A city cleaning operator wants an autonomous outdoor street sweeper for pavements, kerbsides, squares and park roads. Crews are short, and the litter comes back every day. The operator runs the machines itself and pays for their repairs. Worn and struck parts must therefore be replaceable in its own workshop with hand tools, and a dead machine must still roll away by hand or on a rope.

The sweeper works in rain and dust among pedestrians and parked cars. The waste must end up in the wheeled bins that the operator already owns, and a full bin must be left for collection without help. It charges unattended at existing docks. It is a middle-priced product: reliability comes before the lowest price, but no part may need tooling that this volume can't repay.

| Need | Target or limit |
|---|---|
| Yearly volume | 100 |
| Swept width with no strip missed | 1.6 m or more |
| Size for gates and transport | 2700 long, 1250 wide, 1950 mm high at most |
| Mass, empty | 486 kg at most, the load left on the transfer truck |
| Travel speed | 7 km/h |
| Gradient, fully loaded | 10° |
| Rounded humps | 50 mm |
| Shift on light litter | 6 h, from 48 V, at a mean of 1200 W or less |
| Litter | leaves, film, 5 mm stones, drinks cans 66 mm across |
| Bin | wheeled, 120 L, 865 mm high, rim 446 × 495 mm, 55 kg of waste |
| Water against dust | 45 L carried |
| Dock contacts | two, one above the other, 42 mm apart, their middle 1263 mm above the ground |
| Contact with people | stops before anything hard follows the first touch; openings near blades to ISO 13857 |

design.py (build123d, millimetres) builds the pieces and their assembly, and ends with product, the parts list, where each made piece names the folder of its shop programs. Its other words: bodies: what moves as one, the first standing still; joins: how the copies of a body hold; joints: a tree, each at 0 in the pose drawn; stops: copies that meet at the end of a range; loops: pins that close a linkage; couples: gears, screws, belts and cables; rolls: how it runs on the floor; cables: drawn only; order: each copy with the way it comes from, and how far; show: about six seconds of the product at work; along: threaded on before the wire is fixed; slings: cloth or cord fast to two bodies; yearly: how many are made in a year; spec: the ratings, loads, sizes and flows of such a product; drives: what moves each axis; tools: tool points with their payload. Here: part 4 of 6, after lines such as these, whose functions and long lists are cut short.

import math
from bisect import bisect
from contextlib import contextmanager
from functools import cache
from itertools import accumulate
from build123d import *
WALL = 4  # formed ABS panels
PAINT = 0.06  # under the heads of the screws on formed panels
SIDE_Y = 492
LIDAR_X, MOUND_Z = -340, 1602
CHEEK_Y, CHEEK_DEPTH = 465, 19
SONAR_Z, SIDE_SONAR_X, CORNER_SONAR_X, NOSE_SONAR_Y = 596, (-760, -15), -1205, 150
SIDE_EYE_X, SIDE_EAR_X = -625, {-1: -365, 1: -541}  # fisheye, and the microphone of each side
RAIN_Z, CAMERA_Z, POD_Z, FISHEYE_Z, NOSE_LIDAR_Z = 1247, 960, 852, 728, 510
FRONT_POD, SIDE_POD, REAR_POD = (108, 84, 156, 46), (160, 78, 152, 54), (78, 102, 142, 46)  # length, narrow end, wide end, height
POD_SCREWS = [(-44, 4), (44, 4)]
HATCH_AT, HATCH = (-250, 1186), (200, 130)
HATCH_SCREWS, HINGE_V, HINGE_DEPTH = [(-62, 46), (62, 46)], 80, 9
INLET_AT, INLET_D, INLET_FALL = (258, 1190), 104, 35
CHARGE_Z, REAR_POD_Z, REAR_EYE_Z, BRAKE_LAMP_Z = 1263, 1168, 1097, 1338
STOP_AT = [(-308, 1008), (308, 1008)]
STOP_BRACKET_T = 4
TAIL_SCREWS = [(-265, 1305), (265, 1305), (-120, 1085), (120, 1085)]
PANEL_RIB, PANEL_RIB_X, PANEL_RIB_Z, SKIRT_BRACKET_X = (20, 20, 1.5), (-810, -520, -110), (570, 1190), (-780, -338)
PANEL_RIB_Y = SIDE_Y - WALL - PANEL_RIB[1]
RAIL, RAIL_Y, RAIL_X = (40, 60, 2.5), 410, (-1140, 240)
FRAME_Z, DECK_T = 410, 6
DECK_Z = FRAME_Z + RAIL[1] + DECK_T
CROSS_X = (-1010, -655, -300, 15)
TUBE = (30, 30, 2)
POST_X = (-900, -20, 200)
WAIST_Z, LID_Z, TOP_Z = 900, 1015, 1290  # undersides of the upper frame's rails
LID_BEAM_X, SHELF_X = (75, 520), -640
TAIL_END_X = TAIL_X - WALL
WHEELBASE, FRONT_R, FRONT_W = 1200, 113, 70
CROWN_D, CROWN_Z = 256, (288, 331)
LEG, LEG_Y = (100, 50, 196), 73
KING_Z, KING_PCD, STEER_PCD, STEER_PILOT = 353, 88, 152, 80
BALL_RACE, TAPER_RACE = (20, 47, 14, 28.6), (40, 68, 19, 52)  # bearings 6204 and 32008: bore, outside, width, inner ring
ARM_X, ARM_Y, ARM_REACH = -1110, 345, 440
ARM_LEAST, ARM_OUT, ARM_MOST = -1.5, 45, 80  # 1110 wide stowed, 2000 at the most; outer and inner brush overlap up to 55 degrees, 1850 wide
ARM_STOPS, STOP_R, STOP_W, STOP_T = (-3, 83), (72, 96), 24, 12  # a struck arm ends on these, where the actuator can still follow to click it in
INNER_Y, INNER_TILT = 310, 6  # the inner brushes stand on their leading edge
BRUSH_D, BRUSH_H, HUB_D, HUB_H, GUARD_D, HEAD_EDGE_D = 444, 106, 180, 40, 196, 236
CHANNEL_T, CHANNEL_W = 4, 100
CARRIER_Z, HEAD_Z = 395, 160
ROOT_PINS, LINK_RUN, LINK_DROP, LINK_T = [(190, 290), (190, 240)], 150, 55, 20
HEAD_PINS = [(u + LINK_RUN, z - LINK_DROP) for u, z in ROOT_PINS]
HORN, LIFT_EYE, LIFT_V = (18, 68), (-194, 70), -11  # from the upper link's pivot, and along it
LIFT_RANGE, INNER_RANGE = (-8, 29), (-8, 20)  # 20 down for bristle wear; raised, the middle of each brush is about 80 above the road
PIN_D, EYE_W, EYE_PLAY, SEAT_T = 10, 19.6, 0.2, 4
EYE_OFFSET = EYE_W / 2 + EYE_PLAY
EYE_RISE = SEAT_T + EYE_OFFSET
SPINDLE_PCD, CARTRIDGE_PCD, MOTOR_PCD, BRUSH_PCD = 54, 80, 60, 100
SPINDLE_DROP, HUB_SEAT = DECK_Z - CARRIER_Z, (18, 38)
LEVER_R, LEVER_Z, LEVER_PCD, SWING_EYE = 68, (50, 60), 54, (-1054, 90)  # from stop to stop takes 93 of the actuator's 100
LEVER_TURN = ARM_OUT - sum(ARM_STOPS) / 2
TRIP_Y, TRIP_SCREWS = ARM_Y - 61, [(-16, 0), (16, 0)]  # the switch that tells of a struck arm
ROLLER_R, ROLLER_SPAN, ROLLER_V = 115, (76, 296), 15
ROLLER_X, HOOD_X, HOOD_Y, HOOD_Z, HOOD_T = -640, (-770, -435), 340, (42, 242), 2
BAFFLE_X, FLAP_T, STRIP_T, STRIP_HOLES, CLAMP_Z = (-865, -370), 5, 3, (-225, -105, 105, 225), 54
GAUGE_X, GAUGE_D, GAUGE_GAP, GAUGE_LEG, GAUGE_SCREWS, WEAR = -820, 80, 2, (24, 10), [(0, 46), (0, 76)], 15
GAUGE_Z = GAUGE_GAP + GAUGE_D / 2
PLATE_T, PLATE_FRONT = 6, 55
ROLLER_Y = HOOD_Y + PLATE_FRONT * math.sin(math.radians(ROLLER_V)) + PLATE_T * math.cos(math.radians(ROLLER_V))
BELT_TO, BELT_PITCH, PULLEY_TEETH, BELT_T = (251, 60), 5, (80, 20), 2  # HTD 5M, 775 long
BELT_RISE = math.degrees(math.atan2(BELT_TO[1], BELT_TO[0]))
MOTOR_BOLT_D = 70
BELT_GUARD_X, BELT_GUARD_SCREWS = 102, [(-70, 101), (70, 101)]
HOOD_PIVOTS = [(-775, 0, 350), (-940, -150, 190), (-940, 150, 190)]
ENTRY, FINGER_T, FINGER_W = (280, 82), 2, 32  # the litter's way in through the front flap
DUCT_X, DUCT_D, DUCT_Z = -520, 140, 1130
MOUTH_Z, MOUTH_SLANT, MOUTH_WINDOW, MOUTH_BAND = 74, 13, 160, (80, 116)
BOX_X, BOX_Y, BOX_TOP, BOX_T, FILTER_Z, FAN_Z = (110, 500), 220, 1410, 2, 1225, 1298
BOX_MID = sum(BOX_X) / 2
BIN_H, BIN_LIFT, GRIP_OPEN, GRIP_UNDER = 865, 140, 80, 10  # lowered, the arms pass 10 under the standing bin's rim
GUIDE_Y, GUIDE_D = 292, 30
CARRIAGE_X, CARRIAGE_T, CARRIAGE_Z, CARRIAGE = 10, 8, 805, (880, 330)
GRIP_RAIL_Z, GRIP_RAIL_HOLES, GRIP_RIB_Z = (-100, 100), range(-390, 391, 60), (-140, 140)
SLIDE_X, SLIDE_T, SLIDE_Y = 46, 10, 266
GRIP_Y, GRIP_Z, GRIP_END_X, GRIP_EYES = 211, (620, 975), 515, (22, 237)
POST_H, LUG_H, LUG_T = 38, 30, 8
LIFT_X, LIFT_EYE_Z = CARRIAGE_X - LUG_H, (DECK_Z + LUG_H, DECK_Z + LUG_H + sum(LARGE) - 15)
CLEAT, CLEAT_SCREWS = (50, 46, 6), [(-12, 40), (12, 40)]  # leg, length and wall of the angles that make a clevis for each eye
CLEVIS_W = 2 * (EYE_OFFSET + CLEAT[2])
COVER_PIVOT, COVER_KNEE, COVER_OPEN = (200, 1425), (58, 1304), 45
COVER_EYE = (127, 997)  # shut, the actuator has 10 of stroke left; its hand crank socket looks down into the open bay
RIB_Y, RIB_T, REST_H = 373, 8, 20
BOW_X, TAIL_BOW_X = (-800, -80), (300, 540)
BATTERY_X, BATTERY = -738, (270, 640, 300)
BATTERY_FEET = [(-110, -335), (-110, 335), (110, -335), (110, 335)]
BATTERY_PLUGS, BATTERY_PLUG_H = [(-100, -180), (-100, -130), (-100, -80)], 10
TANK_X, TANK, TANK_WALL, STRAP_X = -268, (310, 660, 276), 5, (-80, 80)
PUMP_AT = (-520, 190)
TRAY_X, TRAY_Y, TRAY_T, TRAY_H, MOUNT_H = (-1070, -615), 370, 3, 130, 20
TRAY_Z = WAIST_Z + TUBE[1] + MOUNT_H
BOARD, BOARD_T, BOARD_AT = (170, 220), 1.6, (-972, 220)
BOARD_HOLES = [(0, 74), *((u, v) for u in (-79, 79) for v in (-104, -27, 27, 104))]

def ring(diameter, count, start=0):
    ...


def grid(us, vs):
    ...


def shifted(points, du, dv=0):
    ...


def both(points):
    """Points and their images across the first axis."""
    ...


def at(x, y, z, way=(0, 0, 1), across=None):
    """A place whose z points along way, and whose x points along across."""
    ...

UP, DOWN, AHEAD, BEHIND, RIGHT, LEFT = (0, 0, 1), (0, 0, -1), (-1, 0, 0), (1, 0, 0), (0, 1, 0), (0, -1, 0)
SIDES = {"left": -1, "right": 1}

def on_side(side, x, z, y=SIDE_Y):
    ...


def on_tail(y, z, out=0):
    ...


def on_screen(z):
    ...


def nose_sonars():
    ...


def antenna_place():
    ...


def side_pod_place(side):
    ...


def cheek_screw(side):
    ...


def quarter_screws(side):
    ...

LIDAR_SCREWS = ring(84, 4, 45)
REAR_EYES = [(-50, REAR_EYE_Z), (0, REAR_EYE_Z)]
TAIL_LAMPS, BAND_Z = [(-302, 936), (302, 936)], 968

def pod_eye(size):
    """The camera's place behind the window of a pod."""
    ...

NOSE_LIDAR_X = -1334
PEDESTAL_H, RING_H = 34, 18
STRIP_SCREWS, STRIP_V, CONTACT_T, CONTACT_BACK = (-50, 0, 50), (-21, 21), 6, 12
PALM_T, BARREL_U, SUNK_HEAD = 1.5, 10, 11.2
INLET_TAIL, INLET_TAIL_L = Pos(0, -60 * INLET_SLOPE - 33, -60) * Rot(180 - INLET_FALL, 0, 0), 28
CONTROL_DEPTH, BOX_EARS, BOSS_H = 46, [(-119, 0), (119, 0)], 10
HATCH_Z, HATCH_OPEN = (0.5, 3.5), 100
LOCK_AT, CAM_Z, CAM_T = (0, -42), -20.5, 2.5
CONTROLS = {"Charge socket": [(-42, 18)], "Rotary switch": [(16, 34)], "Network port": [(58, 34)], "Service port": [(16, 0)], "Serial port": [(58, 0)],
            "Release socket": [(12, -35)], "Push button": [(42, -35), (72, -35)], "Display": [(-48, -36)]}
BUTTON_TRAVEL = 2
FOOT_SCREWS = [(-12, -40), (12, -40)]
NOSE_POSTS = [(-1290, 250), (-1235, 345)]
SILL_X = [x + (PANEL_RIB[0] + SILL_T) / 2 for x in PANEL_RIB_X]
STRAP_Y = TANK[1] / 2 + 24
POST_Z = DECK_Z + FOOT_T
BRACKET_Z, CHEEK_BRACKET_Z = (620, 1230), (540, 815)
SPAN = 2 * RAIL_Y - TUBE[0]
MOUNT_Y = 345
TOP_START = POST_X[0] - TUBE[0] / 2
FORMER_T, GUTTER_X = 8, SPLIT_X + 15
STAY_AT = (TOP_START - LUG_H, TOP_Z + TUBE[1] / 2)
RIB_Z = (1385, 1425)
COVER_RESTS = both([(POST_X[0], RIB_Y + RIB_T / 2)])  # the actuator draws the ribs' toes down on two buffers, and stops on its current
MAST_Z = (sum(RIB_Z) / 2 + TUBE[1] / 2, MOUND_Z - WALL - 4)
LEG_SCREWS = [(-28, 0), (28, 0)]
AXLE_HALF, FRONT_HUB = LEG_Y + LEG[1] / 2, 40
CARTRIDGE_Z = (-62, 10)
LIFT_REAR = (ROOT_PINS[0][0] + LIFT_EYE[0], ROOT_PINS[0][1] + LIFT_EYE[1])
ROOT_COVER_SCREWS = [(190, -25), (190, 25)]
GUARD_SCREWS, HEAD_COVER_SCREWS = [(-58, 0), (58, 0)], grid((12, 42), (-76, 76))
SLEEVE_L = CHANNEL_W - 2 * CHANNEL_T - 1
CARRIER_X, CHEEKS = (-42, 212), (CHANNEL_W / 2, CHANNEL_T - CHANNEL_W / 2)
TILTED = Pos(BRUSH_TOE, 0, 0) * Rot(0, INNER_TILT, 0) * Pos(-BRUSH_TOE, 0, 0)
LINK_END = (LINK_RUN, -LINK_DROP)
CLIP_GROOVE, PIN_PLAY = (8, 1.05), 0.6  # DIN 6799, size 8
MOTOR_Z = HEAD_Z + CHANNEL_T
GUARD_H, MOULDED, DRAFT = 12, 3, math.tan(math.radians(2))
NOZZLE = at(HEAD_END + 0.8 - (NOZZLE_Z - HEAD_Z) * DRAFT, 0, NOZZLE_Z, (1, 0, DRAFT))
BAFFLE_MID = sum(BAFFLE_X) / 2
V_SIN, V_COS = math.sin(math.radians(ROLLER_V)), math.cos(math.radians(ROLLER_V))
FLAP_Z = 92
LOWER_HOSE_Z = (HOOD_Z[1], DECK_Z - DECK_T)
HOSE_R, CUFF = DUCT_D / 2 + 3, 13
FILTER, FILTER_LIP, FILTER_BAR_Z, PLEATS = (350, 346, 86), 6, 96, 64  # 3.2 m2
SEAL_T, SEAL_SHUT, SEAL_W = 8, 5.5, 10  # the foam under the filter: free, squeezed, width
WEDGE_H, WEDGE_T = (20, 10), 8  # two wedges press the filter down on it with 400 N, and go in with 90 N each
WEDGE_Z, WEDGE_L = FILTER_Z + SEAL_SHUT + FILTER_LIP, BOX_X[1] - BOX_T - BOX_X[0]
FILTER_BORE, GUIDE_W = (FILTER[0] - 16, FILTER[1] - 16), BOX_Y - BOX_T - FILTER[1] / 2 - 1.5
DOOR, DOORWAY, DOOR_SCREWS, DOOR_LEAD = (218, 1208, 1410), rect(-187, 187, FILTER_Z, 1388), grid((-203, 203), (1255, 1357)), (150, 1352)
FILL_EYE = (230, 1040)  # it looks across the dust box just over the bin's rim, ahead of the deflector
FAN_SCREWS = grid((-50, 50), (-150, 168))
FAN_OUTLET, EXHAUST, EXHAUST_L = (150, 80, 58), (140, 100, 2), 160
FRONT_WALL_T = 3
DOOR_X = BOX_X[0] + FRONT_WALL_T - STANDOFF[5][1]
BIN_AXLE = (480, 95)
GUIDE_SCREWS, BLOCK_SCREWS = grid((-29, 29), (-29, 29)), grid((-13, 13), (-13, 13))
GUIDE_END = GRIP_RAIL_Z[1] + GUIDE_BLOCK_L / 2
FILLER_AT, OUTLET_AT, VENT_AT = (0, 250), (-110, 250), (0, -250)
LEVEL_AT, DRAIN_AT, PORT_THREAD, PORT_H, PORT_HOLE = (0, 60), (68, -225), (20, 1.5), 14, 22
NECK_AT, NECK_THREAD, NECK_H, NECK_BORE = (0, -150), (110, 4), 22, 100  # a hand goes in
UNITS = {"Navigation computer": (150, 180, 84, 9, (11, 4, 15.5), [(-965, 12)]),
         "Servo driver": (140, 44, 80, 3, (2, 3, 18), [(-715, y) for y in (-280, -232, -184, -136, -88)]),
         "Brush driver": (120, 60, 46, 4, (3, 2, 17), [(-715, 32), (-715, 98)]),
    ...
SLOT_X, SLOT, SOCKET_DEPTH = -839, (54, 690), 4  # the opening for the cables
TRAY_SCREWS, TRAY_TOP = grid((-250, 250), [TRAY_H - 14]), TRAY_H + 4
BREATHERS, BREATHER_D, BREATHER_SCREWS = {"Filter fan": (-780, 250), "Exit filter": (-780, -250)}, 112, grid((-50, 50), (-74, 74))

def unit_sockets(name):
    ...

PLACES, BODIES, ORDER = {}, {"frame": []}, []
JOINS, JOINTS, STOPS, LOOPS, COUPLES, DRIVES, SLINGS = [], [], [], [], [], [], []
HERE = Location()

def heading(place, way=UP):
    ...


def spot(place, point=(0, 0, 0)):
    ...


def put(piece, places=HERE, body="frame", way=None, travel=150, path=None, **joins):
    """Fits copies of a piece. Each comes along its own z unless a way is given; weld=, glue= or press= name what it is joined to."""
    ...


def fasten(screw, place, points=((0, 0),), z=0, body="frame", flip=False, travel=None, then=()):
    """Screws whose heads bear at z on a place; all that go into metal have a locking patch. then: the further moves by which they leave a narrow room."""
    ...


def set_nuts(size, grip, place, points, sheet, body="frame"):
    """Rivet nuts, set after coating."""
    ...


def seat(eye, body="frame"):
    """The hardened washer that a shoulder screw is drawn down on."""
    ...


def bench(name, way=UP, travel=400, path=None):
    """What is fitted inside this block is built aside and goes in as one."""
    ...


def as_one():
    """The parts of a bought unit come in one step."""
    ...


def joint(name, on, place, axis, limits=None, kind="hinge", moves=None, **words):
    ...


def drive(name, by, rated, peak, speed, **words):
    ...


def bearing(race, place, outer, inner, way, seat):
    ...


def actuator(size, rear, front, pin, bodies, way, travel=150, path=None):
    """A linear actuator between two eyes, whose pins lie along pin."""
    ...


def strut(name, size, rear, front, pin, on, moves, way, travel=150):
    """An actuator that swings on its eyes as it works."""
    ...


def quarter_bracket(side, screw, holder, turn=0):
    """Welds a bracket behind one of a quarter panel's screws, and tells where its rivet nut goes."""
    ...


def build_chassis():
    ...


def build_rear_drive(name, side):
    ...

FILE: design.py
def build_steering():
    axis, axle = Pos(-WHEELBASE, 0, 0), at(-WHEELBASE, 0, FRONT_R, RIGHT)
    with bench("front fork", DOWN):
        put("Fork crown", axis * Pos(0, 0, CROWN_Z[0]), "fork")
        put("Fork leg", [axis * Pos(0, s * LEG_Y, CROWN_Z[0]) for s in (-1, 1)], "fork", DOWN)
        fasten("Screw M10x65", axis, both(shifted(LEG_SCREWS, 0, LEG_Y)), CROWN_Z[1], "fork")
        kingpin = put("Kingpin", axis, "fork")
        fasten("Screw M8x25", axis, ring(KING_PCD, 4, 45), CROWN_Z[1] + 10, "fork")
        with bench("front wheel", DOWN):
            with as_one():
                rim = put("Front rim", axle, "front wheel")
                put("Front tyre", axle, "front wheel")
            put("Distance tube", axle * Pos(0, 0, BALL_RACE[2] - FRONT_HUB), "fork")
            put("Spacer", axle * Pos(0, 0, FRONT_HUB - BALL_RACE[2] - 8), "fork")
            for s in (-1, 1):
                bearing("Ball bearing", at(-WHEELBASE, s * (FRONT_HUB - BALL_RACE[2]), FRONT_R, (0, s, 0)), "front wheel", "fork", (0, s, 0), rim)
                put("Spacer", at(-WHEELBASE, s * FRONT_HUB, FRONT_R, (0, s, 0)), "fork")
        put("Front axle", axle, "fork", travel=250)
        for s in (-1, 1):
            put("End washer", end := at(-WHEELBASE, s * AXLE_HALF, FRONT_R, (0, s, 0)), "fork")
            fasten("Screw M8x20", end, z=3, body="fork")
        with bench("steering head"):
            housing = put("Steering housing", axis * Pos(0, 0, KING_Z))
            put("Cone spacer", axis * Pos(0, 0, KING_Z + TAPER_RACE[2]), "fork")
            cones = [bearing("Taper bearing", axis * Pos(0, 0, z), "frame", "fork", way, housing) for z, way in ((KING_Z, DOWN), (DECK_Z - DECK_T - TAPER_RACE[2], UP))]
        JOINS.append([cones[0], kingpin, "press"])
        put("Shaft nut", axis * Pos(0, 0, DECK_Z - DECK_T), "fork")  # it clamps both cones and their spacer; the gearbox's quill floats on the key
        put("Key 8x7x40", axis * Pos(8.5, 0, 520), "fork", BEHIND)
    with as_one():
        case = put("Steering gearbox", top := axis * Pos(0, 0, DECK_Z))
        put("Steering motor", top)
        quill = put("Steering output", top, "fork")
    fasten("Screw M10x35", top, ring(STEER_PCD, 4, 45), 10)
    joint("steering", "frame", axis * Pos(0, 0, FRAME_Z), UP, (-90, 90), moves="fork")
    joint("front wheel", "fork", axle, LEFT)
    drive("steering", (case, quill), 42, 110, 60)  # 400 W servo, 1.27 N m


def build_cartridge(name, place, fixed, turning, turn=0):
    """Housing, two bearings and a spindle with its key. The hub follows."""
    out, inward = heading(place), heading(place, DOWN)
    with bench(f"{name} cartridge", out, 150):
        housing = put("Cartridge", place, fixed)
        put("Distance tube", place * Pos(0, 0, CARTRIDGE_Z[0] + BALL_RACE[2]), turning)
        rings = [bearing("Ball bearing", place * Pos(0, 0, z), fixed, turning, way, housing) for z, way in ((CARTRIDGE_Z[0], inward), (CARTRIDGE_Z[1] - BALL_RACE[2], out))]
    fasten("Screw M6x16", place, ring(CARTRIDGE_PCD, 4, 45), CARTRIDGE_Z[1], fixed)
    put("Spindle", place := place * Rot(0, 0, turn), turning, inward, 125, press=rings)
    put("Spacer", place * Pos(0, 0, CARTRIDGE_Z[1]), turning)
    put("Key 6x6x16", place * Pos(6.5, 0, 27), turning, heading(place, BEHIND), 15)


def close_hub(place, body):
    """The draw bolt goes right through the spindle."""
    put("End washer", place * Pos(0, 0, HUB_SEAT[1]), body)
    fasten("Screw M8x140", place, z=HUB_SEAT[1] + 3, body=body)


def across(frame, point, v=0, side=1):
    """A place on a pin of a linkage, v along the pin."""
    return frame * at(point[0], v, point[1], (0, side, 0))


def cheek_places(frame):
    return [across(frame, (0, 0), v, -1) for v in CHEEKS]


def fit_pin(frame, point, body, side=1, clip_from=DOWN, then=(), piece="Link pin", span=CHANNEL_W):
    put(piece, place := across(frame, point, side * span / 2, side), body, travel=span + 8, path=then and [heading(place, (0, 0, span + 8)), *then])
    put("E-clip", frame * at(point[0], -side * (span / 2 + PIN_PLAY + 1.02), point[1], (0, side, 0), -Vector(clip_from)), body, heading(frame, clip_from), 30)


def build_link(piece, name, frame, pivot, v, on, limits):
    with bench(name, heading(frame, (0.6, 0, -0.8)), 300):
        link = put(piece, across(frame, pivot, v + LINK_T / 2, -1), name)
        put("Link bush", [across(frame, p, -SLEEVE_L / 2) for p in shifted([(0, 0), LINK_END], *pivot)], name, press=link)
        if piece == "Crank link":
            rear, front = (across(frame, p, LIFT_V) for p in shifted([LIFT_EYE, HORN], *pivot))
            seat(front, name)
            parts = strut(name, "Small", rear, front, heading(frame, RIGHT), on, name, heading(frame, RIGHT))
            fasten("Shoulder screw", front, z=EYE_OFFSET, body=name)
            for spacer, turn in (("Long eye spacer", 0), ("Eye spacer", 180)):
                put(spacer, rear * Rot(turn, 0, 0) * Pos(0, 0, EYE_OFFSET), on)
            drive(name, parts, 102, 122, 4.2, brake=True)  # 1500 N at 5 mm/s on the crank; the screw locks itself
    joint(name, on, across(frame, pivot), heading(frame, LEFT), limits)


CRANK_V = LIFT_V - EYE_RISE - LINK_T / 2


def build_side_brush(name, frame, on, side, outer):
    """A parallelogram keeps the brush's angle as the actuator lifts it."""
    head, brush, limits = f"{name} head", f"{name} brush", LIFT_RANGE if outer else INNER_RANGE
    axis = frame * (HERE if outer else TILTED) * Pos(ARM_REACH, 0, 0)
    down = heading(axis, DOWN)
    with bench(f"{name} brush carrier", DOWN):
        web = put("Brush carrier", frame, on)
        put("Carrier side", cheek_places(frame), on, DOWN, weld=web)
        if outer:
            put("Stop finger", frame * Pos(0, 0, CARRIER_Z), on, weld=web)
    fasten("Screw M6x12", frame, ring(SPINDLE_PCD, 4, 45), CARRIER_Z - CHANNEL_T, on, flip=True)
    build_link("Crank link", f"{name} lift", frame, ROOT_PINS[0], CRANK_V, on, limits)
    build_link("Link", f"{name} lower link", frame, ROOT_PINS[1], EYE_OFFSET + LINK_T / 2, on, limits)
    for point in (*ROOT_PINS, LIFT_REAR):
        fit_pin(frame, point, on, -side, BEHIND)
    with bench(f"{name} brush head", DOWN):
        if outer:
            put("Head bracket", frame, head)
        else:
            put("Inner head side", cheek_places(frame), head, UP, weld=put("Inner head plate", frame * TILTED, head))
        with as_one():
            parts = put("Brush motor", axis * Pos(0, 0, MOTOR_Z), head), put("Brush shaft", axis * Pos(0, 0, MOTOR_Z), brush)
        fasten("Screw M5x12", axis, ring(MOTOR_PCD, 4, 45), HEAD_Z, head, flip=True)
        if outer:
            guard = put("Brush guard", axis * Pos(0, 0, HEAD_Z), head, DOWN)
            put("Head edge", axis * Pos(0, 0, HEAD_Z), head, DOWN, glue=guard)
            fasten("Button screw M4x8", axis, GUARD_SCREWS, HEAD_Z - MOULDED, head, flip=True)
    for point in HEAD_PINS:
        fit_pin(frame, point, head, -side, AHEAD)
    if outer:
        put("Root cover", frame, on, heading(frame, BEHIND), 220)
        fasten("Button screw M4x8", frame, ROOT_COVER_SCREWS, CARRIER_Z + MOULDED, on)
        with bench(f"{name} head cover", travel=150):
            put("Head cover", frame, head)
            put("Nozzle", frame * NOZZLE, head)
            put("Thin nut", frame * NOZZLE * Pos(0, 0, -3.3) * Rot(180, 0, 0), head, travel=20)
        fasten("Tapping screw 4.2x13", axis, HEAD_COVER_SCREWS, HEAD_Z + MOULDED, head)
    put("Brush hub", axis * Pos(0, 0, BRUSH_H), brush, down)
    put("End washer", axis * Pos(0, 0, BRUSH_H - 3), brush, down)
    fasten("Screw M8x20", axis, z=BRUSH_H - 3, body=brush, flip=True)
    put("Disc brush", axis, brush, down)
    fasten("Tapping screw 4.2x25", axis, ring(BRUSH_PCD, 3), BRUSH_H - 12, brush, flip=True)
    joint(head, f"{name} lift", across(frame, HEAD_PINS[0]), heading(frame, RIGHT), limits)
    LOOPS.append({"between": [f"{name} lower link", head], "at": spot(across(frame, HEAD_PINS[1])), "axis": heading(frame, RIGHT)})
    joint(brush, head, axis * Pos(0, 0, MOTOR_Z), heading(axis, (0, 0, side)))
    drive(brush, parts, 8, 16, 720)  # 120 W, 25:1


def outer_frame(side):
    return Pos(ARM_X, side * ARM_Y, 0) * Rot(0, 0, 180 - side * ARM_OUT)


def inner_frame(side):
    return Pos(CROSS_X[1], side * INNER_Y, 0) * Rot(0, 0, 180)


def build_arm(name, side):
    arm, pivot = f"{name} arm", Pos(ARM_X, side * ARM_Y, DECK_Z)
    lever, hub = pivot * Rot(0, 0, -side * LEVER_TURN), pivot * Rot(0, 0, side * ARM_OUT)
    build_cartridge(arm, pivot, "frame", arm, side * ARM_OUT)
    put("Torque limiter", hub, arm)  # it lets go at 160 N on the brush head
    close_hub(pivot, arm)
    put("Lock nut", pivot * Pos(0, 0, -SPINDLE_DROP) * Rot(180, 0, 0), arm)
    put("Trip switch", trip := Pos(ARM_X, side * TRIP_Y, DECK_Z) * Rot(0, 0, 180 * (side < 0)))
    fasten("Screw M5x12", trip, TRIP_SCREWS, 6)
    put("Swing lever", lever * Pos(0, 0, LEVER_Z[side < 0]) * Rot(180 * (side < 0), 0, 0), arm, UP)
    fasten("Button screw M5x16", hub, ring(LEVER_PCD, 6), LEVER_Z[1], arm)
    rear, front = Pos(SWING_EYE[0], side * SWING_EYE[1], DECK_Z + LEVER_Z[1] + EYE_RISE), lever * Pos(LEVER_R, 0, LEVER_Z[1] + EYE_RISE)
    seat(rear)
    seat(front, arm)
    joint(f"{name} swing", "frame", pivot, (0, 0, -side), ends := [angle - ARM_OUT for angle in ARM_STOPS], moves=arm)
    STOPS.extend({"joint": f"{name} swing", "at": end, "between": [f"{piece}-{1 + (side > 0)}" for piece in ("Stop finger", "Swing stop")]} for end in ends)
    parts = strut(f"{name} swing", "Medium", rear, front, (0, 0, -side), "frame", arm, UP)
    fasten("Shoulder screw", rear, z=EYE_OFFSET)
    fasten("Shoulder screw", front, z=EYE_OFFSET, body=arm)
    drive(f"{name} swing", parts, 42, 55, 17, brake=True)  # 900 N at 21 mm/s, on 48 to 68 of lever
    build_side_brush(f"{name} outer", outer_frame(side), arm, side, True)


def roller_frame(side):
    """On the roller's axis at the drive plate's outer face: z outward, x rearward."""
    return at(ROLLER_X, side * ROLLER_Y, ROLLER_R, (-V_SIN, side * V_COS, 0), (V_COS, side * V_SIN, 0))


def fit_flap(piece, place, clamp_z, wall, thickness=FLAP_T):
    set_nuts(5, HOOD_T, place, grid(STRIP_HOLES, [clamp_z]), wall, "hood")
    put(piece, place, "hood")
    put("Clamp strip", place * Pos(0, clamp_z, thickness), "hood")
    fasten("Button screw M5x20" if thickness == FLAP_T else "Button screw M5x16", place, grid(STRIP_HOLES, [clamp_z]), thickness + STRIP_T, "hood")


def fit_gauge_wheel(name, side):
    wall = at(GAUGE_X, side * (HOOD_Y - HOOD_T), GAUGE_Z, (0, -side, 0), (side, 0, 0))
    axle = wall * Pos(0, 0, GAUGE_LEG[1] + EYE_RISE)
    with bench(name, DOWN, 200):
        put("Gauge leg", wall, "hood")
        seat(axle, "hood")
        put("Gauge wheel", axle, name)
        fasten("Shoulder screw", axle, z=EYE_OFFSET, body="hood")
    fasten("Screw M6x12", wall, GAUGE_SCREWS, -HOOD_T, "hood", flip=True)
    joint(name, "hood", axle, LEFT)


def build_roller(name, side):
    place, roller, rotor = roller_frame(side), f"{name} roller", f"{name} roller rotor"
    motor, inward = place * Pos(BELT_TO[0], -side * BELT_TO[1], 0) * Rot(0, 0, -side * BELT_RISE), heading(place, DOWN)
    build_cartridge(roller, place, "hood", roller)
    put("Main roller", place, roller, path=[[7 * v for v in inward], [0, 0, -300]])  # it drops out once the draw bolt is undone
    with bench(f"{name} roller motor", inward, 80):
        with as_one():
            parts = put("Roller motor", motor * Pos(0, 0, -PLATE_T), "hood"), put("Roller rotor", motor * Pos(0, 0, -PLATE_T), rotor)
        small = put("Motor pulley", motor, rotor)
        put("Small washer", motor * Pos(0, 0, HUB_SEAT[1]), rotor)
        fasten("Screw M5x12", motor, z=HUB_SEAT[1] + 2, body=rotor)
    fasten("Screw M6x16", motor, ring(MOTOR_BOLT_D, 4), body="hood")  # all four stand clear of the belt
    large = put("Roller pulley", place, roller)
    close_hub(place, roller)
    belt = put("Belt", place * Pos(0, 0, sum(HUB_SEAT) / 2) * Rot(0, 0, -side * BELT_RISE), "hood")
    ORDER[-1] = {"put": [belt], "in_place": "wound"}  # an endless belt, hung on the small pulley and slid onto the large one
    put("Belt guard", guard := place * Pos(BELT_GUARD_X, 0, 0) * Rot(0, 0, 180 * (side > 0)), "hood")
    fasten("Button screw M5x8", guard, BELT_GUARD_SCREWS, 1.5, "hood", travel=60)
    joint(roller, "hood", place, heading(place, (0, 0, side)))
    joint(rotor, "hood", motor, heading(place, (0, 0, side)))
    COUPLES.append({"follows": rotor, "drive": roller, "between": [small, large], "belt": belt})
    drive(roller, parts, 6.5, 16, 3750)  # 450 W at 2500 rpm, belt 4:1


def build_roller_unit():
    frames = [Pos(*pivot) for pivot in HOOD_PIVOTS]
    names, sides = ("roller lift", "left hood link", "right hood link"), (1, 1, -1)
    for name, frame, side in zip(names, frames, sides):
        driven = name == names[0]
        build_link("Crank link" if driven else "Link", name, frame, (0, 0), driven * CRANK_V, "frame", LIFT_RANGE)
        fit_pin(frame, (0, 0), "frame", side, then=[[0, 0, -400]])
        if driven:
            fit_pin(frame, LIFT_EYE, "frame", then=[[0, 155, 0], [0, 0, -100], [0, 400, 0]])
    with bench("roller unit", DOWN):
        cowl = put("Roller hood", body="hood")  # TIG welded
        ends = [at(HOOD_X[0], 0, 0, AHEAD, LEFT), at(HOOD_X[1], 0, 0, BEHIND)]
        walls = put("Hood end", ends, "hood", weld=cowl)
        put("Suction mouth", Pos(DUCT_X, 0, MOUTH_Z), "hood", travel=200, weld=cowl)
        pins = [frame * Pos(LINK_RUN, 0, -LINK_DROP) for frame in frames]
        put("Hood clevis", pins[0], "hood", weld=cowl)
        put("Hood lug", [place for pin in pins[1:] for place in cheek_places(pin)], "hood", UP, weld=[cowl, walls[0]])
        for s in (-1, 1):
            plate = put("Drive plate", roller_frame(s) * Pos(0, 0, -PLATE_T / 2) * Rot(180 * (s > 0), 0, 0), "hood", (0, s, 0), weld=cowl)
            corner = spot(roller_frame(s), (-PLATE_FRONT, 0, -PLATE_T))
            put("Drive gusset", Pos(*corner[:2], 205) * Rot(180 * (s < 0), 0, 0), "hood", UP, weld=[cowl, plate])
        skirt = put("Mouth skirt", Pos(DUCT_X, 0, 0), "hood", DOWN, clamp="Suction mouth-1")
        put("Hose clip", Pos(DUCT_X, 0, MOUTH_BAND[1] - 10) * Rot(0, 0, 180), "hood", DOWN, clamp=skirt)
        fit_flap("Front flap", ends[0], FLAP_Z, walls[0], FINGER_T)
        fit_flap("Cross flap", ends[1], FLAP_Z, walls[1])
        for name, s in SIDES.items():
            fit_flap("Side baffle", on_side(s, BAFFLE_MID, 0, HOOD_Y), CLAMP_Z, cowl)
            fit_gauge_wheel(f"{name} gauge wheel", s)
            build_roller(name, s)
        hose = put("Lower hose", Pos(DUCT_X, 0, LOWER_HOSE_Z[0]), "hood")
        put("Hose clip", Pos(DUCT_X, 0, LOWER_HOSE_Z[0] + CUFF / 2), "hood", travel=240, clamp=hose)
        put("Hose clip", Pos(DUCT_X, 0, LOWER_HOSE_Z[1] - CUFF / 2), clamp=hose)
    SLINGS.append([hose, "hood", "frame"])
    fit_pin(frames[0], LINK_END, "hood", clip_from=BEHIND)
    for frame, side in zip(frames[1:], (-1, 1)):
        fit_pin(frame, LINK_END, "hood", side, then=[[-62, 0, 0], [0, side * 400, 0]])
    joint("hood", names[0], across(frames[0], LINK_END), RIGHT, LIFT_RANGE)
    LOOPS.extend({"between": [name, "hood"], "at": spot(across(frame, LINK_END)), "axis": list(RIGHT)} for name, frame in zip(names[1:], frames[1:]))


def fit_clevis(base, screw, body):
    put("Lift cleat", [base * Rot(0, 0, turn) * Pos(0, EYE_OFFSET) for turn in (0, 180)], body)
    fasten(screw, base, both(CLEAT_SCREWS), CLEAT[2], body)


def build_bin_handler():
    plate, slide_x = at(CARRIAGE_X, 0, CARRIAGE_Z, BEHIND), SLIDE_X - CARRIAGE_X
    clevises = {"frame": Pos(LIFT_X, 0, DECK_Z), "carriage": at(CARRIAGE_X, 0, LIFT_EYE_Z[1], AHEAD, UP)}
    fit_clevis(clevises["frame"], "Screw M8x12", "frame")
    put("Guide rod", [Pos(POST_X[1], s * GUIDE_Y, DECK_Z) for s in (-1, 1)])
    fasten("Screw M8x20", HERE, both([(POST_X[1], GUIDE_Y)]), DECK_Z - DECK_T, flip=True)
    put("Gaiter collar", PLACES["Guide rod"], travel=560, glue="Deck-1")
    gaiters = put("Lower gaiter", PLACES["Guide rod"], "carriage", travel=560)
    with bench("bin carriage", UP, 500):
        carriage = put("Carriage", plate, "carriage")
        for s in (-1, 1):
            for z, way in zip(GRIP_RAIL_Z, (DOWN, UP)):
                block = put("Guide block", Pos(POST_X[1], s * GUIDE_Y, CARRIAGE_Z + z), "carriage", AHEAD)
                fasten("Screw M8x20", plate, shifted(GUIDE_SCREWS, s * GUIDE_Y, z), CARRIAGE_T, "carriage")
                put("Gaiter collar", at(POST_X[1], s * GUIDE_Y, CARRIAGE_Z + way[2] * GUIDE_END, way), "carriage", glue=block)
            put("Post", plate * Pos(s * GRIP_EYES[0], 0, CARRIAGE_T), "carriage")
            fasten("Screw M8x20", plate, [(s * GRIP_EYES[0], 0)], body="carriage", flip=True)
        fit_clevis(clevises["carriage"], "Screw M8x25", "carriage")
        put("Lock nut", [clevises["carriage"] * Pos(*p, -CARRIAGE_T) * Rot(180, 0, 0) for p in both(CLEAT_SCREWS)], "carriage", travel=40)
        for z in GRIP_RAIL_Z:
            put("Grip rail", plate * Pos(0, z, CARRIAGE_T), "carriage")
            fasten("Screw M4x16", plate, grid(GRIP_RAIL_HOLES, [z]), CARRIAGE_T + 9.7, "carriage")
            for name, s in SIDES.items():
                put("Grip block", plate * Pos(s * (SLIDE_Y + 18), z, CARRIAGE_T), f"{name} grip", (0, s, 0), 200)
        joint("bin lift", "frame", Pos(POST_X[1], GUIDE_Y, CARRIAGE_Z), UP, (-BIN_LIFT - GRIP_UNDER, 0), "slide", "carriage")
        eyes = {s: [plate * Pos(s * y, 0, slide_x + SLIDE_T + EYE_RISE) for y in GRIP_EYES] for s in (-1, 1)}
        for name, s in SIDES.items():
            seat(eyes[s][0], "carriage")
            drive(f"{name} grip", actuator("Medium", *eyes[s], (s, 0, 0), ("carriage", f"{name} grip"), BEHIND), 400, 450, 25, brake=True)  # by the board's current limit
            fasten("Shoulder screw", eyes[s][0], z=EYE_OFFSET, body="carriage")
    with as_one():  # the bin hangs by its rim on the grip arms, and rolls away once it is set down and they open; it counts as part of the carriage
        put("Bin", Pos(0, 0, BIN_LIFT), "carriage", BEHIND, 400)
        put("Bin wheel", [at(BIN_AXLE[0], s * 211, BIN_AXLE[1] + BIN_LIFT, RIGHT) for s in (-1, 1)], "carriage")
    for name, s in SIDES.items():
        grip, turn = f"{name} grip", Rot(0, 0, 180 * (s < 0))
        with bench(f"{name} grip arm", (0, s, 0)):
            slide = put("Grip slide", plate * Pos(s * SLIDE_Y, 0, slide_x) * turn, grip)
            arm = put(f"{name.title()} grip arm", body=grip, way=BEHIND, weld=slide)
            finger = put("Grip finger", Pos(0, 0, GRIP_Z[0] - 3) * Rot(180 * (s < 0), 0, 0), grip, DOWN, weld=arm)
            put("Grip rib", [Pos(0, 0, CARRIAGE_Z + z) * Rot(180 * (s < 0), 0, 0) for z in GRIP_RIB_Z], grip, (0, s, 0), weld=[arm, slide])
            put("Grip pad", Pos(0, 0, GRIP_Z[0] + 5) * Rot(180 * (s < 0), 0, 0), grip, (0, -s, 0), glue=finger)
            seat(eyes[s][1], grip)
        fasten("Screw M4x14", plate, [p for z in GRIP_RAIL_Z for p in shifted(BLOCK_SCREWS, s * (SLIDE_Y + 18), z)], slide_x + SLIDE_T, grip)
        joint(grip, "carriage", plate * Pos(s * SLIDE_Y, GRIP_RAIL_Z[1], CARRIAGE_T + 9), (0, s, 0), (0, GRIP_OPEN), "slide")
        fasten("Shoulder screw", eyes[s][1], z=EYE_OFFSET, body=grip)
        SLINGS.append([put("Grip bellows", plate * Pos(0, 0, CARRIAGE_T) * turn, "carriage", glue=[carriage, slide]), "carriage", grip])  # hook-and-loop tape
    gaiters += put("Upper gaiter", [Pos(POST_X[1], s * GUIDE_Y, CARRIAGE_Z + GUIDE_END) for s in (-1, 1)], travel=200)
    SLINGS.extend([gaiter, "frame", "carriage"] for gaiter in gaiters)
    eyes = [Pos(LIFT_X, 0, z) for z in LIFT_EYE_Z]
    # The board weighs the bin by the lift's current, and backs off at 150 N more; the rear cameras must see the bay clear
    drive("bin lift", actuator("Large", *eyes, LEFT, clevises, AHEAD, path=[[-60, 0, 0], [0, 0, 600]]), 2000, 2500, 15, brake=True)
    for body, base in clevises.items():
        fit_pin(base, (0, LUG_H), body, clip_from=BEHIND, then=[[0, 40, 0], [-60, 0, 0], [0, 0, 600]], piece="Lift pin", span=CLEVIS_W)


def build_deck_units():
    deck = Pos(0, 0, DECK_Z)
    with bench("tank", travel=600):
        tank = put("Water tank", deck * Pos(TANK_X, 0))
        for piece, (x, y) in (("Filler tail", FILLER_AT), ("Dip tube", OUTLET_AT), ("Overflow tail", VENT_AT)):
            put(piece, deck * Pos(TANK_X + x, y, TANK[2]), travel=300, weld=tank)  # spin-welded
        for fitting, closure, height, place in (("Tank neck", "Tank cap", NECK_H, at(*NECK_AT, TANK[2])), ("Tank port", "Level switch", PORT_H, at(*LEVEL_AT, TANK[2])),
                                                ("Tank port", "Drain plug", PORT_H, at(*DRAIN_AT, 0, DOWN))):
            put(fitting, place := deck * Pos(TANK_X, 0) * place, weld=tank)
            put(closure, place * Pos(0, 0, height), travel=320)
    for x in STRAP_X:
        put("Tank strap", deck * Pos(TANK_X + x, 0), travel=600)
        fasten("Screw M6x8", deck, both([(TANK_X + x, STRAP_Y)]), 2)
    for piece, s in (("Water pump", 1), ("Speaker", -1)):
        put(piece, place := deck * Pos(PUMP_AT[0], s * PUMP_AT[1]))
        fasten("Screw M5x12", place, [(-42, 0), (42, 0)], 6)
    with bench("nose lidar"):
        put("Lidar angle", deck * Pos(NOSE_LIDAR_X, 0))
        put("Nose lidar", place := at(NOSE_LIDAR_X, 0, NOSE_LIDAR_Z, AHEAD, LEFT))
        fasten("Screw M5x12", place, [(-22, 12), (22, 12)], -6, flip=True)
    fasten("Screw M6x12", deck, both([(NOSE_LIDAR_X + 36, 20)]), 6)


FAN_PLACE, DOOR_PLACE = at(BOX_MID, -BOX_Y, FAN_Z, LEFT, DOWN), at(BOX_X[0], 0, 0, AHEAD, LEFT)
FILL_PLACE = at(FILL_EYE[0], BOX_Y - BOX_T, FILL_EYE[1], LEFT, UP)
COVER_EYES = [at(x, RIB_Y - EYE_RISE, z, LEFT) for x, z in (COVER_EYE, COVER_KNEE)]

def build_upper_frame():
    half = TUBE[0] / 2
    beam = lambda x, z: at(x, -SPAN / 2, z + half, RIGHT, AHEAD)
    with bench("upper frame", UP, 900):  # MIG welded in a jig
        sides, nuts = [], []
        for s in (-1, 1):
            rail = lambda x, z: at(x, s * RAIL_Y, z + half, BEHIND)
            top = put("Top rail", rail(TOP_START, TOP_Z), way=UP)
            posts = [put(piece, Pos(x, s * RAIL_Y, POST_Z), way=DOWN, weld=top) for piece, x in zip(("Upright", "Upright", "Rear upright"), POST_X)]
            nuts.append((5, TUBE[2], at(POST_X[2] + half, s * RAIL_Y, 0, BEHIND), grid([0], CHEEK_BRACKET_Z), posts[2]))
            nuts.append((5, TUBE[2], at(POST_X[2] - half, s * RAIL_Y, 0, AHEAD, LEFT), grid([0], BRACKET_Z), posts[2]))
            nuts.append((5, TUBE[2], Pos(0, s * RAIL_Y, TOP_Z + TUBE[1]), grid(PANEL_RIB_X, [0]), top))
            for x, post in zip(POST_X, posts):
                put("Foot", Pos(x, s * RAIL_Y, DECK_Z) * Rot(0, 0, 180 * (s < 0)), way=DOWN, weld=post)
            waist = put("Waist rail", rail(POST_X[0] + half, WAIST_Z), way=(0, s, 0), weld=posts[:2])
            short = put("Short rail", rail(POST_X[1] + half, LID_Z), way=(0, s, 0), weld=posts[1:])
            tail = put("Tail rail", rail(POST_X[2] + half, LID_Z), way=(0, s, 0), weld=posts[2])
            put("Tail post", Pos(LID_BEAM_X[1], s * RAIL_Y, LID_Z + TUBE[1]), way=(0, s, 0), weld=[tail, top])
            put("Hinge lug", at(COVER_PIVOT[0], s * (RAIL_Y - half - LUG_T / 2) + LUG_T / 2, COVER_PIVOT[1], LEFT), way=UP, weld=top)
            nuts += [quarter_bracket(s, 1, posts[2]), quarter_bracket(s, 2, top, 90 * s)]
            sides.append((top, posts[0], posts[1], waist, short, tail))
        tops, fronts, middles, waists, shorts, tails = map(list, zip(*sides))
        brow = put("Brow beam", beam(POST_X[0], TOP_Z), way=UP, weld=tops)
        nuts.append((6, TUBE[2], Pos(0, 0, TOP_Z + TUBE[1]), COVER_RESTS, brow))
        last = put("Tail beam", beam(TAIL_END_X - half, TOP_Z), way=UP, weld=tops)
        for x, ends in ((POST_X[0], fronts), (SHELF_X, waists)):
            nuts.append((6, TUBE[2], Pos(x, 0, WAIST_Z + TUBE[1]), both([(0, MOUNT_Y)]), put("Shelf beam", beam(x, WAIST_Z), way=UP, weld=ends)))
        mast = put("Mast beam", beam(POST_X[1], LID_Z), way=UP, weld=middles)
        beams = [put("Cross tube", beam(x, LID_Z), way=UP, weld=ends) for x, ends in zip(LID_BEAM_X, (shorts, tails))]
        put("Lug", at(STAY_AT[0], FORMER_T / 2, STAY_AT[1], RIGHT, AHEAD), way=AHEAD, weld=brow)
        put("Cover lug", Pos(0, RIB_Y, 0), way=DOWN, weld=beams[0])
        put("Stop bracket", [Pos(TAIL_END_X, y, LID_Z + TUBE[1]) for y, _ in STOP_AT], weld=beams[1])
        brackets = put("Tail bracket", [Pos(TAIL_END_X, y, LID_Z + TUBE[1]) for y, _ in TAIL_SCREWS[2:]], weld=beams[1])
        nuts += [(5, TUBE[2] if holder == last else 3, on_tail(0, 0, -WALL), [point], holder) for point, holder in zip(TAIL_SCREWS, (last, last, *brackets))]
        lid = put("Bin lid", Pos(0, 0, LID_Z), way=DOWN, weld=beams)
        with bench("dust box", UP, 450):
            front = put("Dust box front")
            put("Standoff M5", [DOOR_PLACE * Pos(*p, -FRONT_WALL_T) for p in DOOR_SCREWS], way=BEHIND, travel=20, press=front)
            put("Deflector", way=BEHIND, weld=front)
            put("Box spigot", at(BOX_X[0], 0, DUCT_Z, AHEAD), weld=front)
            box = put("Dust box", way=BEHIND, travel=300, weld=front)
            put("Leaf screen", travel=400, weld=[box, front])
            put("Filter ledge", Pos(0, 0, FILTER_Z), travel=250, weld=[box, front])
            slope = at(BOX_X[0], 0, WEDGE_Z + WEDGE_H[0], (WEDGE_H[0] - WEDGE_H[1], 0, WEDGE_L), (WEDGE_L, 0, WEDGE_H[1] - WEDGE_H[0]))
            put("Filter guide", [slope * Pos(BOX_MID - BOX_X[0], s * (BOX_Y - BOX_T - GUIDE_W / 2)) for s in (-1, 1)], way=UP, travel=250, weld=box)
            put("Dust box top", Pos(0, 0, BOX_TOP), weld=[box, front])
        JOINS.extend([wall, lid, "weld"] for wall in (box, front))
        for group in (*nuts, (6, BOX_T, FAN_PLACE, FAN_SCREWS, box)):
            set_nuts(*group)
        put("Gaiter collar", [at(POST_X[1], s * GUIDE_Y, LID_Z, DOWN) for s in (-1, 1)], glue=mast)
        put("Bin gasket", Pos(0, 0, LID_Z - 3), way=DOWN, glue=lid)
        put("Ultrasonic unit", FILL_PLACE, path=[[0, -60, 0], [0, 0, -700]], glue=box)  # it tells when the bin is full
    fasten("Screw M6x12", HERE, both([p for x in POST_X for p in shifted(FOOT_SCREWS, x, RAIL_Y)]), POST_Z)
    fasten("Screw M8x20", HERE, both([(POST_X[1], GUIDE_Y)]), LID_Z + TUBE[2], travel=60)
    seat(COVER_EYES[0])
    drive("cover", strut("cover", "Large", *COVER_EYES, RIGHT, "frame", "cover", UP, 500), 165, 200, 3, brake=True)  # by the board's current limit; it moves only while its button is held
    fasten("Shoulder screw", COVER_EYES[0], z=EYE_OFFSET, then=[[0, 0, 600]])


def build_suction():
    with bench("fan unit", path=[[0, -2, 0], [0, 0, 600]]):
        with as_one():
            parts = put("Fan housing", FAN_PLACE), put("Fan impeller", FAN_PLACE, "fan")
        with bench("exhaust", DOWN, 150):
            duct = put("Exhaust duct", outlet := FAN_PLACE * at(*FAN_OUTLET, BEHIND), glue=parts[0])
            put("Exhaust grille", outlet * Pos(0, 0, EXHAUST_L), weld=duct)
    fasten("Screw M6x16", FAN_PLACE, FAN_SCREWS, 5)
    joint("fan", "frame", FAN_PLACE * Pos(0, 0, 140), RIGHT)
    drive("fan", parts, 1.9, 3.8, 32400)  # 1.1 kW at 5400 rpm for grit; dust and leaves rise at 60 % of that speed, on 240 W
    with bench("suction hose", path=[[0, 0, 45], [-45, 0, 0], [0, 0, 900]]):
        hose = put("Upper hose", clamp=["Deck spigot-1", "Box spigot-1"])
        put("Hose clip", [at(DUCT_X, 0, DECK_Z + 30, DOWN, RIGHT), at(BOX_X[0] - 28, 0, DUCT_Z, BEHIND)], clamp=hose)
    with bench("filter drawer", path=[[-420, 0, 0], [0, 0, 400]]):
        panel = put("Filter", drawer := Pos(BOX_MID, 0, FILTER_Z + SEAL_SHUT))
        put("Filter gasket", drawer, way=DOWN, glue=panel)
        with as_one():
            parts = put("Shaker motor", bar := drawer * Pos(0, 0, FILTER_BAR_Z)), put("Shaker weight", weight := bar * Pos(0, 0, 32), "shaker")
        fasten("Screw M5x12", bar, both([(0, 52)]), 5)
    joint("shaker", "frame", weight, RIGHT)
    drive("shaker", parts, 0.1, 0.3, 18000)
    door = DOOR_PLACE * Pos(0, 0, BOX_X[0] - DOOR_X)
    put("Filter wedge", [Pos(BOX_X[0], s * (FILTER[1] + WEDGE_T + 1) / 2, WEDGE_Z) for s in (-1, 1)], path=[[-420, 0, 0], [0, 0, 400]])
    with bench("filter door", AHEAD, 150):
        cover = put("Dust box cover", door)
        put("Dust box gasket", door * Rot(0, 180, 0), glue=cover)
    put("Small grommet", door * Pos(*DOOR_LEAD, FRONT_WALL_T), travel=30)
    fasten("Thumb screw", door, DOOR_SCREWS, FRONT_WALL_T)


def build_electronics():
    tray, mounts = Pos(0, 0, TRAY_Z), both(grid((POST_X[0], SHELF_X), [MOUNT_Y]))
    walls = at(TRAY_X[0], 0, TRAY_Z, AHEAD, LEFT), at(TRAY_X[1], 0, TRAY_Z, BEHIND)
    put("Isolating mount", [Pos(*p, TRAY_Z - MOUNT_H) for p in mounts])
    with bench("electronics", path=[[0, 0, 26], [-500, 0, 0]]):
        floor = put("Electronics tray", tray)
        put("Tray end", [tray * Pos(0, s * (TRAY_Y - TRAY_T / 2)) for s in (-1, 1)], weld=floor)
        for wall in walls:
            set_nuts(5, TRAY_T, wall, TRAY_SCREWS, floor)
        put("Grommet strip", tray * Pos(SLOT_X, 0))
        put("Standoff M3", [tray * Pos(*p) for p in shifted(BOARD_HOLES, *BOARD_AT)], way=DOWN, press=floor)
        put("Controller board", tray * Pos(*BOARD_AT, 10))
        fasten("Screw M3x6", tray, shifted(BOARD_HOLES, *BOARD_AT), 10 + BOARD_T)
        for name, (length, *_, places) in UNITS.items():
            set_nuts(4, TRAY_T, tray * Pos(0, 0, TRAY_T), feet := [(x + s * (length / 2 + 8), y) for x, y in places for s in (-1, 1)], floor)
            put(name, [tray * Pos(x, y, TRAY_T) * Rot(0, 0, 180 * (x > SLOT_X)) for x, y in places])
            fasten("Screw M4x12", tray, feet, TRAY_T + 3)
    fasten("Screw M6x12", tray, mounts, TRAY_T, travel=170, then=[[-700, 0, 0]])
    put("Tray seal", tray, travel=60, glue=floor)
    with bench("electronics lid", travel=60):
        lid = put("Electronics lid", tray)
        for piece, centre in BREATHERS.items():
            set_nuts(5, 2, place := tray * Pos(*centre, TRAY_TOP), BREATHER_SCREWS, lid)
            put(piece, place)
            fasten("Button screw M5x12", place, BREATHER_SCREWS, 3, travel=80)
    for wall in walls:
        fasten("Button screw M5x12", wall, TRAY_SCREWS, 2)


def fit_pod(name, piece, size, place, panel):
    with bench(name, heading(place), 100):
        shell = put(piece, place, **({"glue": panel} if size == FRONT_POD else {}))
        put("Depth camera", place * pod_eye(size), path=[heading(place * pod_eye(size), (0, 0, -2.5)), heading(place, (0, 0, -60))], glue=shell)
    if size != FRONT_POD:
        fasten("Tapping screw 4.2x13", place, POD_SCREWS, -WALL, flip=True)


def fit_control(piece, place, thickness, body="frame", then=()):
    with as_one():
        name = put(piece, place, body).lower()
        if piece == "Push button":
            put("Button cap", place, name)
            joint(name, body, place, heading(place, DOWN), (0, BUTTON_TRAVEL), "slide")
    put("Panel nut", place * Pos(0, 0, -thickness) * Rot(180, 0, 0), body, travel=40, path=then and [heading(place, (0, 0, -40)), *then])


def build_rear_panel():
    hatch = on_tail(*HATCH_AT)
    with bench("rear panel", BEHIND):
        panel = put("Rear panel")
        put("Panel boss", [hatch * Pos(*p, -WALL - BOSS_H) for p in BOX_EARS], way=AHEAD, glue=panel)
        put("Control box", hatch * Pos(0, 0, -WALL), way=AHEAD)
        fasten("Tapping screw 4.2x13", hatch, BOX_EARS, -WALL - BOSS_H - 4, flip=True)
        for piece, points in CONTROLS.items():
            for point in points:
                fit_control(piece, hatch * Pos(*point, -WALL - CONTROL_DEPTH), 3)
        for pin in (hatch * Pos(u, HINGE_V, -HINGE_DEPTH) for u, _ in HATCH_SCREWS):
            with as_one():
                hinge = put("Hinge leaf", pin, path=[[-8, 0, 0], [0, 0, 60], [-100, 0, 0]], glue=panel), put("Hinge flap", pin, "hatch")
        put("Water inlet", on_tail(*INLET_AT), way=heading(on_tail(0, 0) * INLET_TAIL, DOWN), glue=panel)
        put("Charging plate", on_tail(0, CHARGE_Z), glue=panel)
        for v in STRIP_V:
            put("Charging strip", place := on_tail(0, CHARGE_Z + v))
            fasten("Countersunk screw M5x25", place, grid(STRIP_SCREWS[::2], [0]), CONTACT_T)
            fasten("Countersunk screw M5x16", place, z=CONTACT_T)
            put("Cable lug", place, way=AHEAD, travel=40)
            put("Nut M5", [place * Pos(u, 0, -CONTACT_BACK if u else -PALM_T) * Rot(180, 0, 0) for u in STRIP_SCREWS], travel=40)
        fit_pod("rear pod", "Rear pod", REAR_POD, on_tail(0, REAR_POD_Z), panel)
        for piece, points in (("Fisheye camera", REAR_EYES[:1]), ("Monocular camera", REAR_EYES[1:]), ("Brake lamp", [(0, BRAKE_LAMP_Z)])):
            put(piece, [on_tail(*p) for p in points], glue=panel)
        for point in TAIL_LAMPS:
            band = put("Lamp band", on_tail(*point), glue=panel)
            put("Tail lamp", on_tail(*point, WALL), glue=band)
        with bench("hatch", path=[[0, 0, 12], [300, 0, 0]]):
            put("Hatch", hatch * Pos(0, 0, HATCH_Z[0]), "hatch")
            with as_one():
                lock = put("Hatch lock", barrel := hatch * Pos(*LOCK_AT, HATCH_Z[1]), "hatch"), put("Lock knob", barrel, "lock")
            put("Panel nut", hatch * Pos(*LOCK_AT, HATCH_Z[0]) * Rot(180, 0, 0), "hatch", travel=40)
            put("Lock cam", barrel * Pos(0, 0, CAM_Z), "lock", AHEAD)
            put("Small washer", barrel * Pos(0, 0, CAM_Z - CAM_T - 2), "lock", AHEAD)
            fasten("Screw M5x12", barrel, z=CAM_Z - CAM_T - 2, body="lock", flip=True)
        fasten("Button screw M4x8", hatch, HATCH_SCREWS, HATCH_Z[1], "hatch")
    fasten("Button screw M5x16", on_tail(0, 0), TAIL_SCREWS)
    for point in STOP_AT:
        fit_control("Stop button", on_tail(*point), WALL + STOP_BRACKET_T, then=[[0, 0, -150], [300, 0, 0]])
    joint("hatch", "frame", pin, LEFT, (0, HATCH_OPEN), holds_by=list(hinge), after={"lock": 90})
    joint("lock", "hatch", barrel, BEHIND, (0, 90), holds_by=list(lock))


def post_bracket(side, post, face, z, y=SIDE_Y):
    """A bracket's place on the front (-1) or rear (1) face of an upright."""
    return at(POST_X[post] + face * TUBE[0] / 2, side * (y - WALL), z, (face, 0, 0), (0, 0, -face * side))


def build_flank(name, side):
    out, title = (0, side, 0), name.title()
    stays = [post_bracket(side, 2, 1, z, CHEEK_Y) for z in CHEEK_BRACKET_Z]
    with bench(f"{name} cheek", out):
        cheek = put(f"{title} cheek")
        put("Cheek bracket", stays, way=(0, -side, 0), glue=cheek)
    for place in stays:
        fasten("Screw M5x12", place, [(0, RAIL_Y + WALL - CHEEK_Y)], 2)
    fasten("Button screw M5x16", cheek_screw(side), z=PAINT)
    stays = [post_bracket(side, 2, -1, z) for z in BRACKET_Z]
    with bench(f"{name} quarter", out):
        panel = put(f"{title} quarter panel")
        put("Panel bracket", stays, way=(0, -side, 0), glue=panel)
    for place in stays:
        fasten("Screw M5x12", place, [(0, RAIL_Y + WALL - SIDE_Y)], 3, travel=114, then=[[0, side * 300, 0]])
    for place in quarter_screws(side):
        fasten("Button screw M5x16", place, z=PAINT)
    on_rib = lambda x, z: Pos(x, side * PANEL_RIB_Y, z) * Rot(0, 0, 180 * (side < 0))
    with bench(f"{name} side", path=[[0, 0, 16], [0, side * 400, 0]]):  # it lifts off once three screws under the open top cover are out
        panel = put(f"{title} side panel")
        for k, (x, sill_x) in enumerate(zip(PANEL_RIB_X, SILL_X), 1):
            with bench(f"{name} rib {k}", (0, -side, 0)):
                rib = put("Panel rib", on_rib(x, PANEL_RIB_Z[0]) * Pos(0, PANEL_RIB[1] / 2), glue=panel)
                put("Panel hanger", on_rib(x, TOP_Z + TUBE[1]), weld=rib)
                put("Sill bracket", on_rib(sill_x, DECK_Z), way=BEHIND, weld=rib)
        fit_pod(f"{name} pod", "Side pod", SIDE_POD, side_pod_place(side), panel)
        for piece, xs in (("Ultrasonic unit", SIDE_SONAR_X), ("Fisheye camera", [SIDE_EYE_X]), ("Microphone", [SIDE_EAR_X[side]])):
            put(piece, [on_side(side, x, SONAR_Z) for x in xs], glue=panel)
        put(f"{title} side light", way=out, glue=panel)
        put(f"{title} roof seal", glue=panel)
    fasten("Screw M5x12", HERE, grid(PANEL_RIB_X, [side * RAIL_Y]), TOP_Z + TUBE[1] + 3)
    with bench(f"{name} skirt", out):
        panel = put(f"{title} skirt")
        put("Skirt bracket", [on_rib(x, FRAME_Z - 3) * Pos(0, PANEL_RIB[1]) for x in SKIRT_BRACKET_X], way=(0, -side, 0), glue=panel)
    fasten("Screw M5x12", HERE, grid(SKIRT_BRACKET_X, [side * RAIL_Y]), FRAME_Z - 3, flip=True)


def build_nose():
    z = DECK_Z + POST_H
    put("Safety edge", way=AHEAD, glue="Bumper plate-1")
    with bench("nose", AHEAD, 600):
        nose = put("Nose")
        panel = put("Front panel", way=BEHIND, travel=500, glue=nose)
        for name, s in SIDES.items():
            feet = [(x, s * y) for x, y in NOSE_POSTS]
            with bench(f"{name} nose foot", BEHIND, 300):
                put("Nose former", Pos(0, 0, z + FORMER_T / 2) * Rot(180 * (s < 0), 0, 0), glue=nose)
                put("Post", [Pos(*p, DECK_Z) for p in feet], way=DOWN)
                put("End washer", [Pos(*p, z + FORMER_T) for p in feet])
                fasten("Screw M8x25", HERE, feet, z + FORMER_T + 3)
        put("Panel stay", way=BEHIND, travel=300, glue=panel)
        put("Ultrasonic unit", nose_sonars(), glue=nose)
        for piece, height in (("Rain sensor", RAIN_Z), ("Monocular camera", CAMERA_Z), ("Fisheye camera", FISHEYE_Z)):
            put(piece, on_screen(height), glue=panel)
        fit_pod("front pod", "Front pod", FRONT_POD, on_screen(POD_Z), panel)
        for piece in ("Left light strip", "Right light strip", "Left turn signal", "Right turn signal"):
            put(piece, way=AHEAD, travel=300, glue=nose)
        put("Brow seal", glue=panel)
    fasten("Screw M8x20", HERE, both(NOSE_POSTS), DECK_Z - DECK_T, flip=True, travel=90, then=[[-300, 0, 0]])  # from below, through the deck
    put("End washer", stay := at(STAY_AT[0], -FORMER_T / 2, STAY_AT[1], LEFT), travel=30)
    fasten("Screw M8x20", stay, z=3)


def build_roofs():
    lidar = Pos(LIDAR_X, 0, MOUND_Z)
    hinges = [at(COVER_PIVOT[0], s * (SPAN / 2 - LUG_T - EYE_RISE), COVER_PIVOT[1], (0, -s, 0)) for s in (-1, 1)]
    for place in hinges:
        seat(place)
    put("Cover buffer", [Pos(*p, TOP_Z + TUBE[1]) for p in COVER_RESTS], travel=30)
    with bench("top cover", UP):
        beam = put("Lidar beam", at(LIDAR_X, -RIB_Y, sum(RIB_Z) / 2, RIGHT), "cover")
        ribs = [put("Cover rib", Pos(0, s * (RIB_Y + RIB_T / 2) - RIB_T / 2, 0), "cover", (0, s, 0), weld=beam) for s in (-1, 1)]
        bows = [put(piece, Pos(x, 0, 0), "cover", weld=ribs) for piece, x in zip(("Front bow", "Rear bow"), BOW_X)]
        mast = put("Lidar mast", Pos(LIDAR_X, 0, MAST_Z[0]), "cover", weld=beam)
        put("Lidar plate", Pos(LIDAR_X, 0, MAST_Z[1]), "cover", weld=mast)
        for place, rib in zip(hinges, ribs):
            put("Hinge bush", place * Pos(0, 0, -EYE_W / 2), "cover", press=rib)
        put("Sleeve grommet", at(LIDAR_X, 0, (sum(RIB_Z) - TUBE[1]) / 2, DOWN), "cover", travel=230, snap=beam)
        seat(COVER_EYES[1], "cover")
        put("Roof cover", body="cover", travel=350, glue=bows)  # a fillet of elastic polyurethane on both sides of each bow
        put("Status ring", lidar, "cover")
        put("Lidar pedestal", lidar, "cover")
        head = put("Roof lidar", lidar * Pos(0, 0, PEDESTAL_H), "cover")
        fasten("Screw M5x50", lidar, LIDAR_SCREWS, MAST_Z[1] - MOUND_Z, "cover", flip=True)
        put("Lidar cap", lidar * Pos(0, 0, PEDESTAL_H + 72), "cover", glue=head)
    for place in hinges:
        fasten("Shoulder screw", place, z=EYE_OFFSET)
    joint("cover", "frame", hinges[1], RIGHT, (0, COVER_OPEN))
    fasten("Shoulder screw", COVER_EYES[1], z=EYE_OFFSET, body="cover", then=[[200, 0, 0], [0, 0, 500]])
    with bench("rear roof", path=[[15, 0, 0], [0, 0, 400]]):
        roof = put("Rear roof")
        for piece, x in zip(("Middle bow", "Tail bow"), TAIL_BOW_X):
            put(piece, Pos(x, 0, 0), way=DOWN, travel=250, glue=roof)
        put("Rain gutter", Pos(GUTTER_X, 0, 0), way=DOWN, travel=250, glue=roof)
        put("Antenna", antenna_place(), glue=roof)
    for s in (-1, 1):
        fasten("Tapping screw 4.2x13", HERE, grid(TAIL_BOW_X, [s * RAIL_Y]), TOP_Z + TUBE[1] - TUBE[2], flip=True, travel=155, then=[[0, -s * 50, 0], [0, 0, -330], [600, 0, 0]])


def build():
    build_chassis()
    build_steering()
    for name, side in SIDES.items():
        build_arm(name, side)
        build_side_brush(f"{name} inner", inner_frame(side), "frame", side, False)
    build_roller_unit()
    build_bin_handler()
    for name, side in SIDES.items():
        build_rear_drive(name, side)
    build_deck_units()
    build_upper_frame()
    build_suction()
    build_electronics()
    put("Battery", Pos(BATTERY_X, 0, DECK_Z), way=RIGHT, travel=850)
    for x, y in BATTERY_FEET:
        fasten("Screw M6x12", Pos(BATTERY_X + x, y, DECK_Z), z=5, then=[[0, y, 0]])
    build_rear_panel()
    for name, side in SIDES.items():
        build_flank(name, side)
    build_nose()
    build_roofs()


def copies(piece, shape):
    return [place * shape for place in PLACES[piece]]


# ---------------------------------------------------------------- harness and hoses
# A cable holds all the cores of its load, but the battery and the charging contacts have one for each pole. Plugs, ties and the clips of the water hoses are not drawn
POWER, SIGNAL, WATER = "orange rubber", "black rubber", "white plastic"
LOOM_Z = 800
CARRIER_LEAD_Z = 373  # an inner lift's lead goes in through its carrier's open tail, above the raised hood
BATTERY_TOPS = [(BATTERY_X + x, y, DECK_Z + BATTERY[2] + BATTERY_PLUG_H) for x, y in BATTERY_PLUGS]  # both poles, and the socket of the BMS


def lead(diameter, finish, *stops):
    """A cable along straight runs with rounded corners. A stop is a point on the frame, or (body, point)."""
    bodies, points = zip(*((s[0], Vector(s[1])) if isinstance(s[0], str) else ("frame", Vector(s)) for s in stops))
    runs, through = [b - a for a, b in zip(points, points[1:])], []
    for k, (body, point) in enumerate(zip(bodies, points)):
        if k in (0, len(runs)):
            marks = [(point, runs[min(k, len(runs) - 1)])]
        else:
            cut = min(max(4.5 * diameter, 28), *(runs[i].length * (0.9 if i in (0, len(runs) - 1) else 0.47) for i in (k - 1, k)))
            marks = [(point - runs[k - 1].normalized() * cut, runs[k - 1]), (point + runs[k].normalized() * cut, runs[k])]
        through += [[body, [round(v, 1) for v in p], [round(v, 3) for v in way.normalized()]] for p, way in marks]
    return {"d": diameter, "finish": finish, "through": through}


@cache
def free_sockets(unit, copy):
    return iter(unit_sockets(unit))


def socket(unit, copy=0):
    """The next free socket of a unit; all look toward the tray's opening."""
    length, *_, places = UNITS[unit]
    (x, y), (u, z) = places[copy], next(free_sockets(unit, int(copy)))
    return x + math.copysign(length / 2 - SOCKET_DEPTH, SLOT_X - x), y + u, TRAY_Z + TRAY_T + z


def computer():
    return socket("Navigation computer")


def plug(point, above=0):
    return BOARD_AT[0] + point[0], BOARD_AT[1] + point[1], TRAY_Z + 12 + above
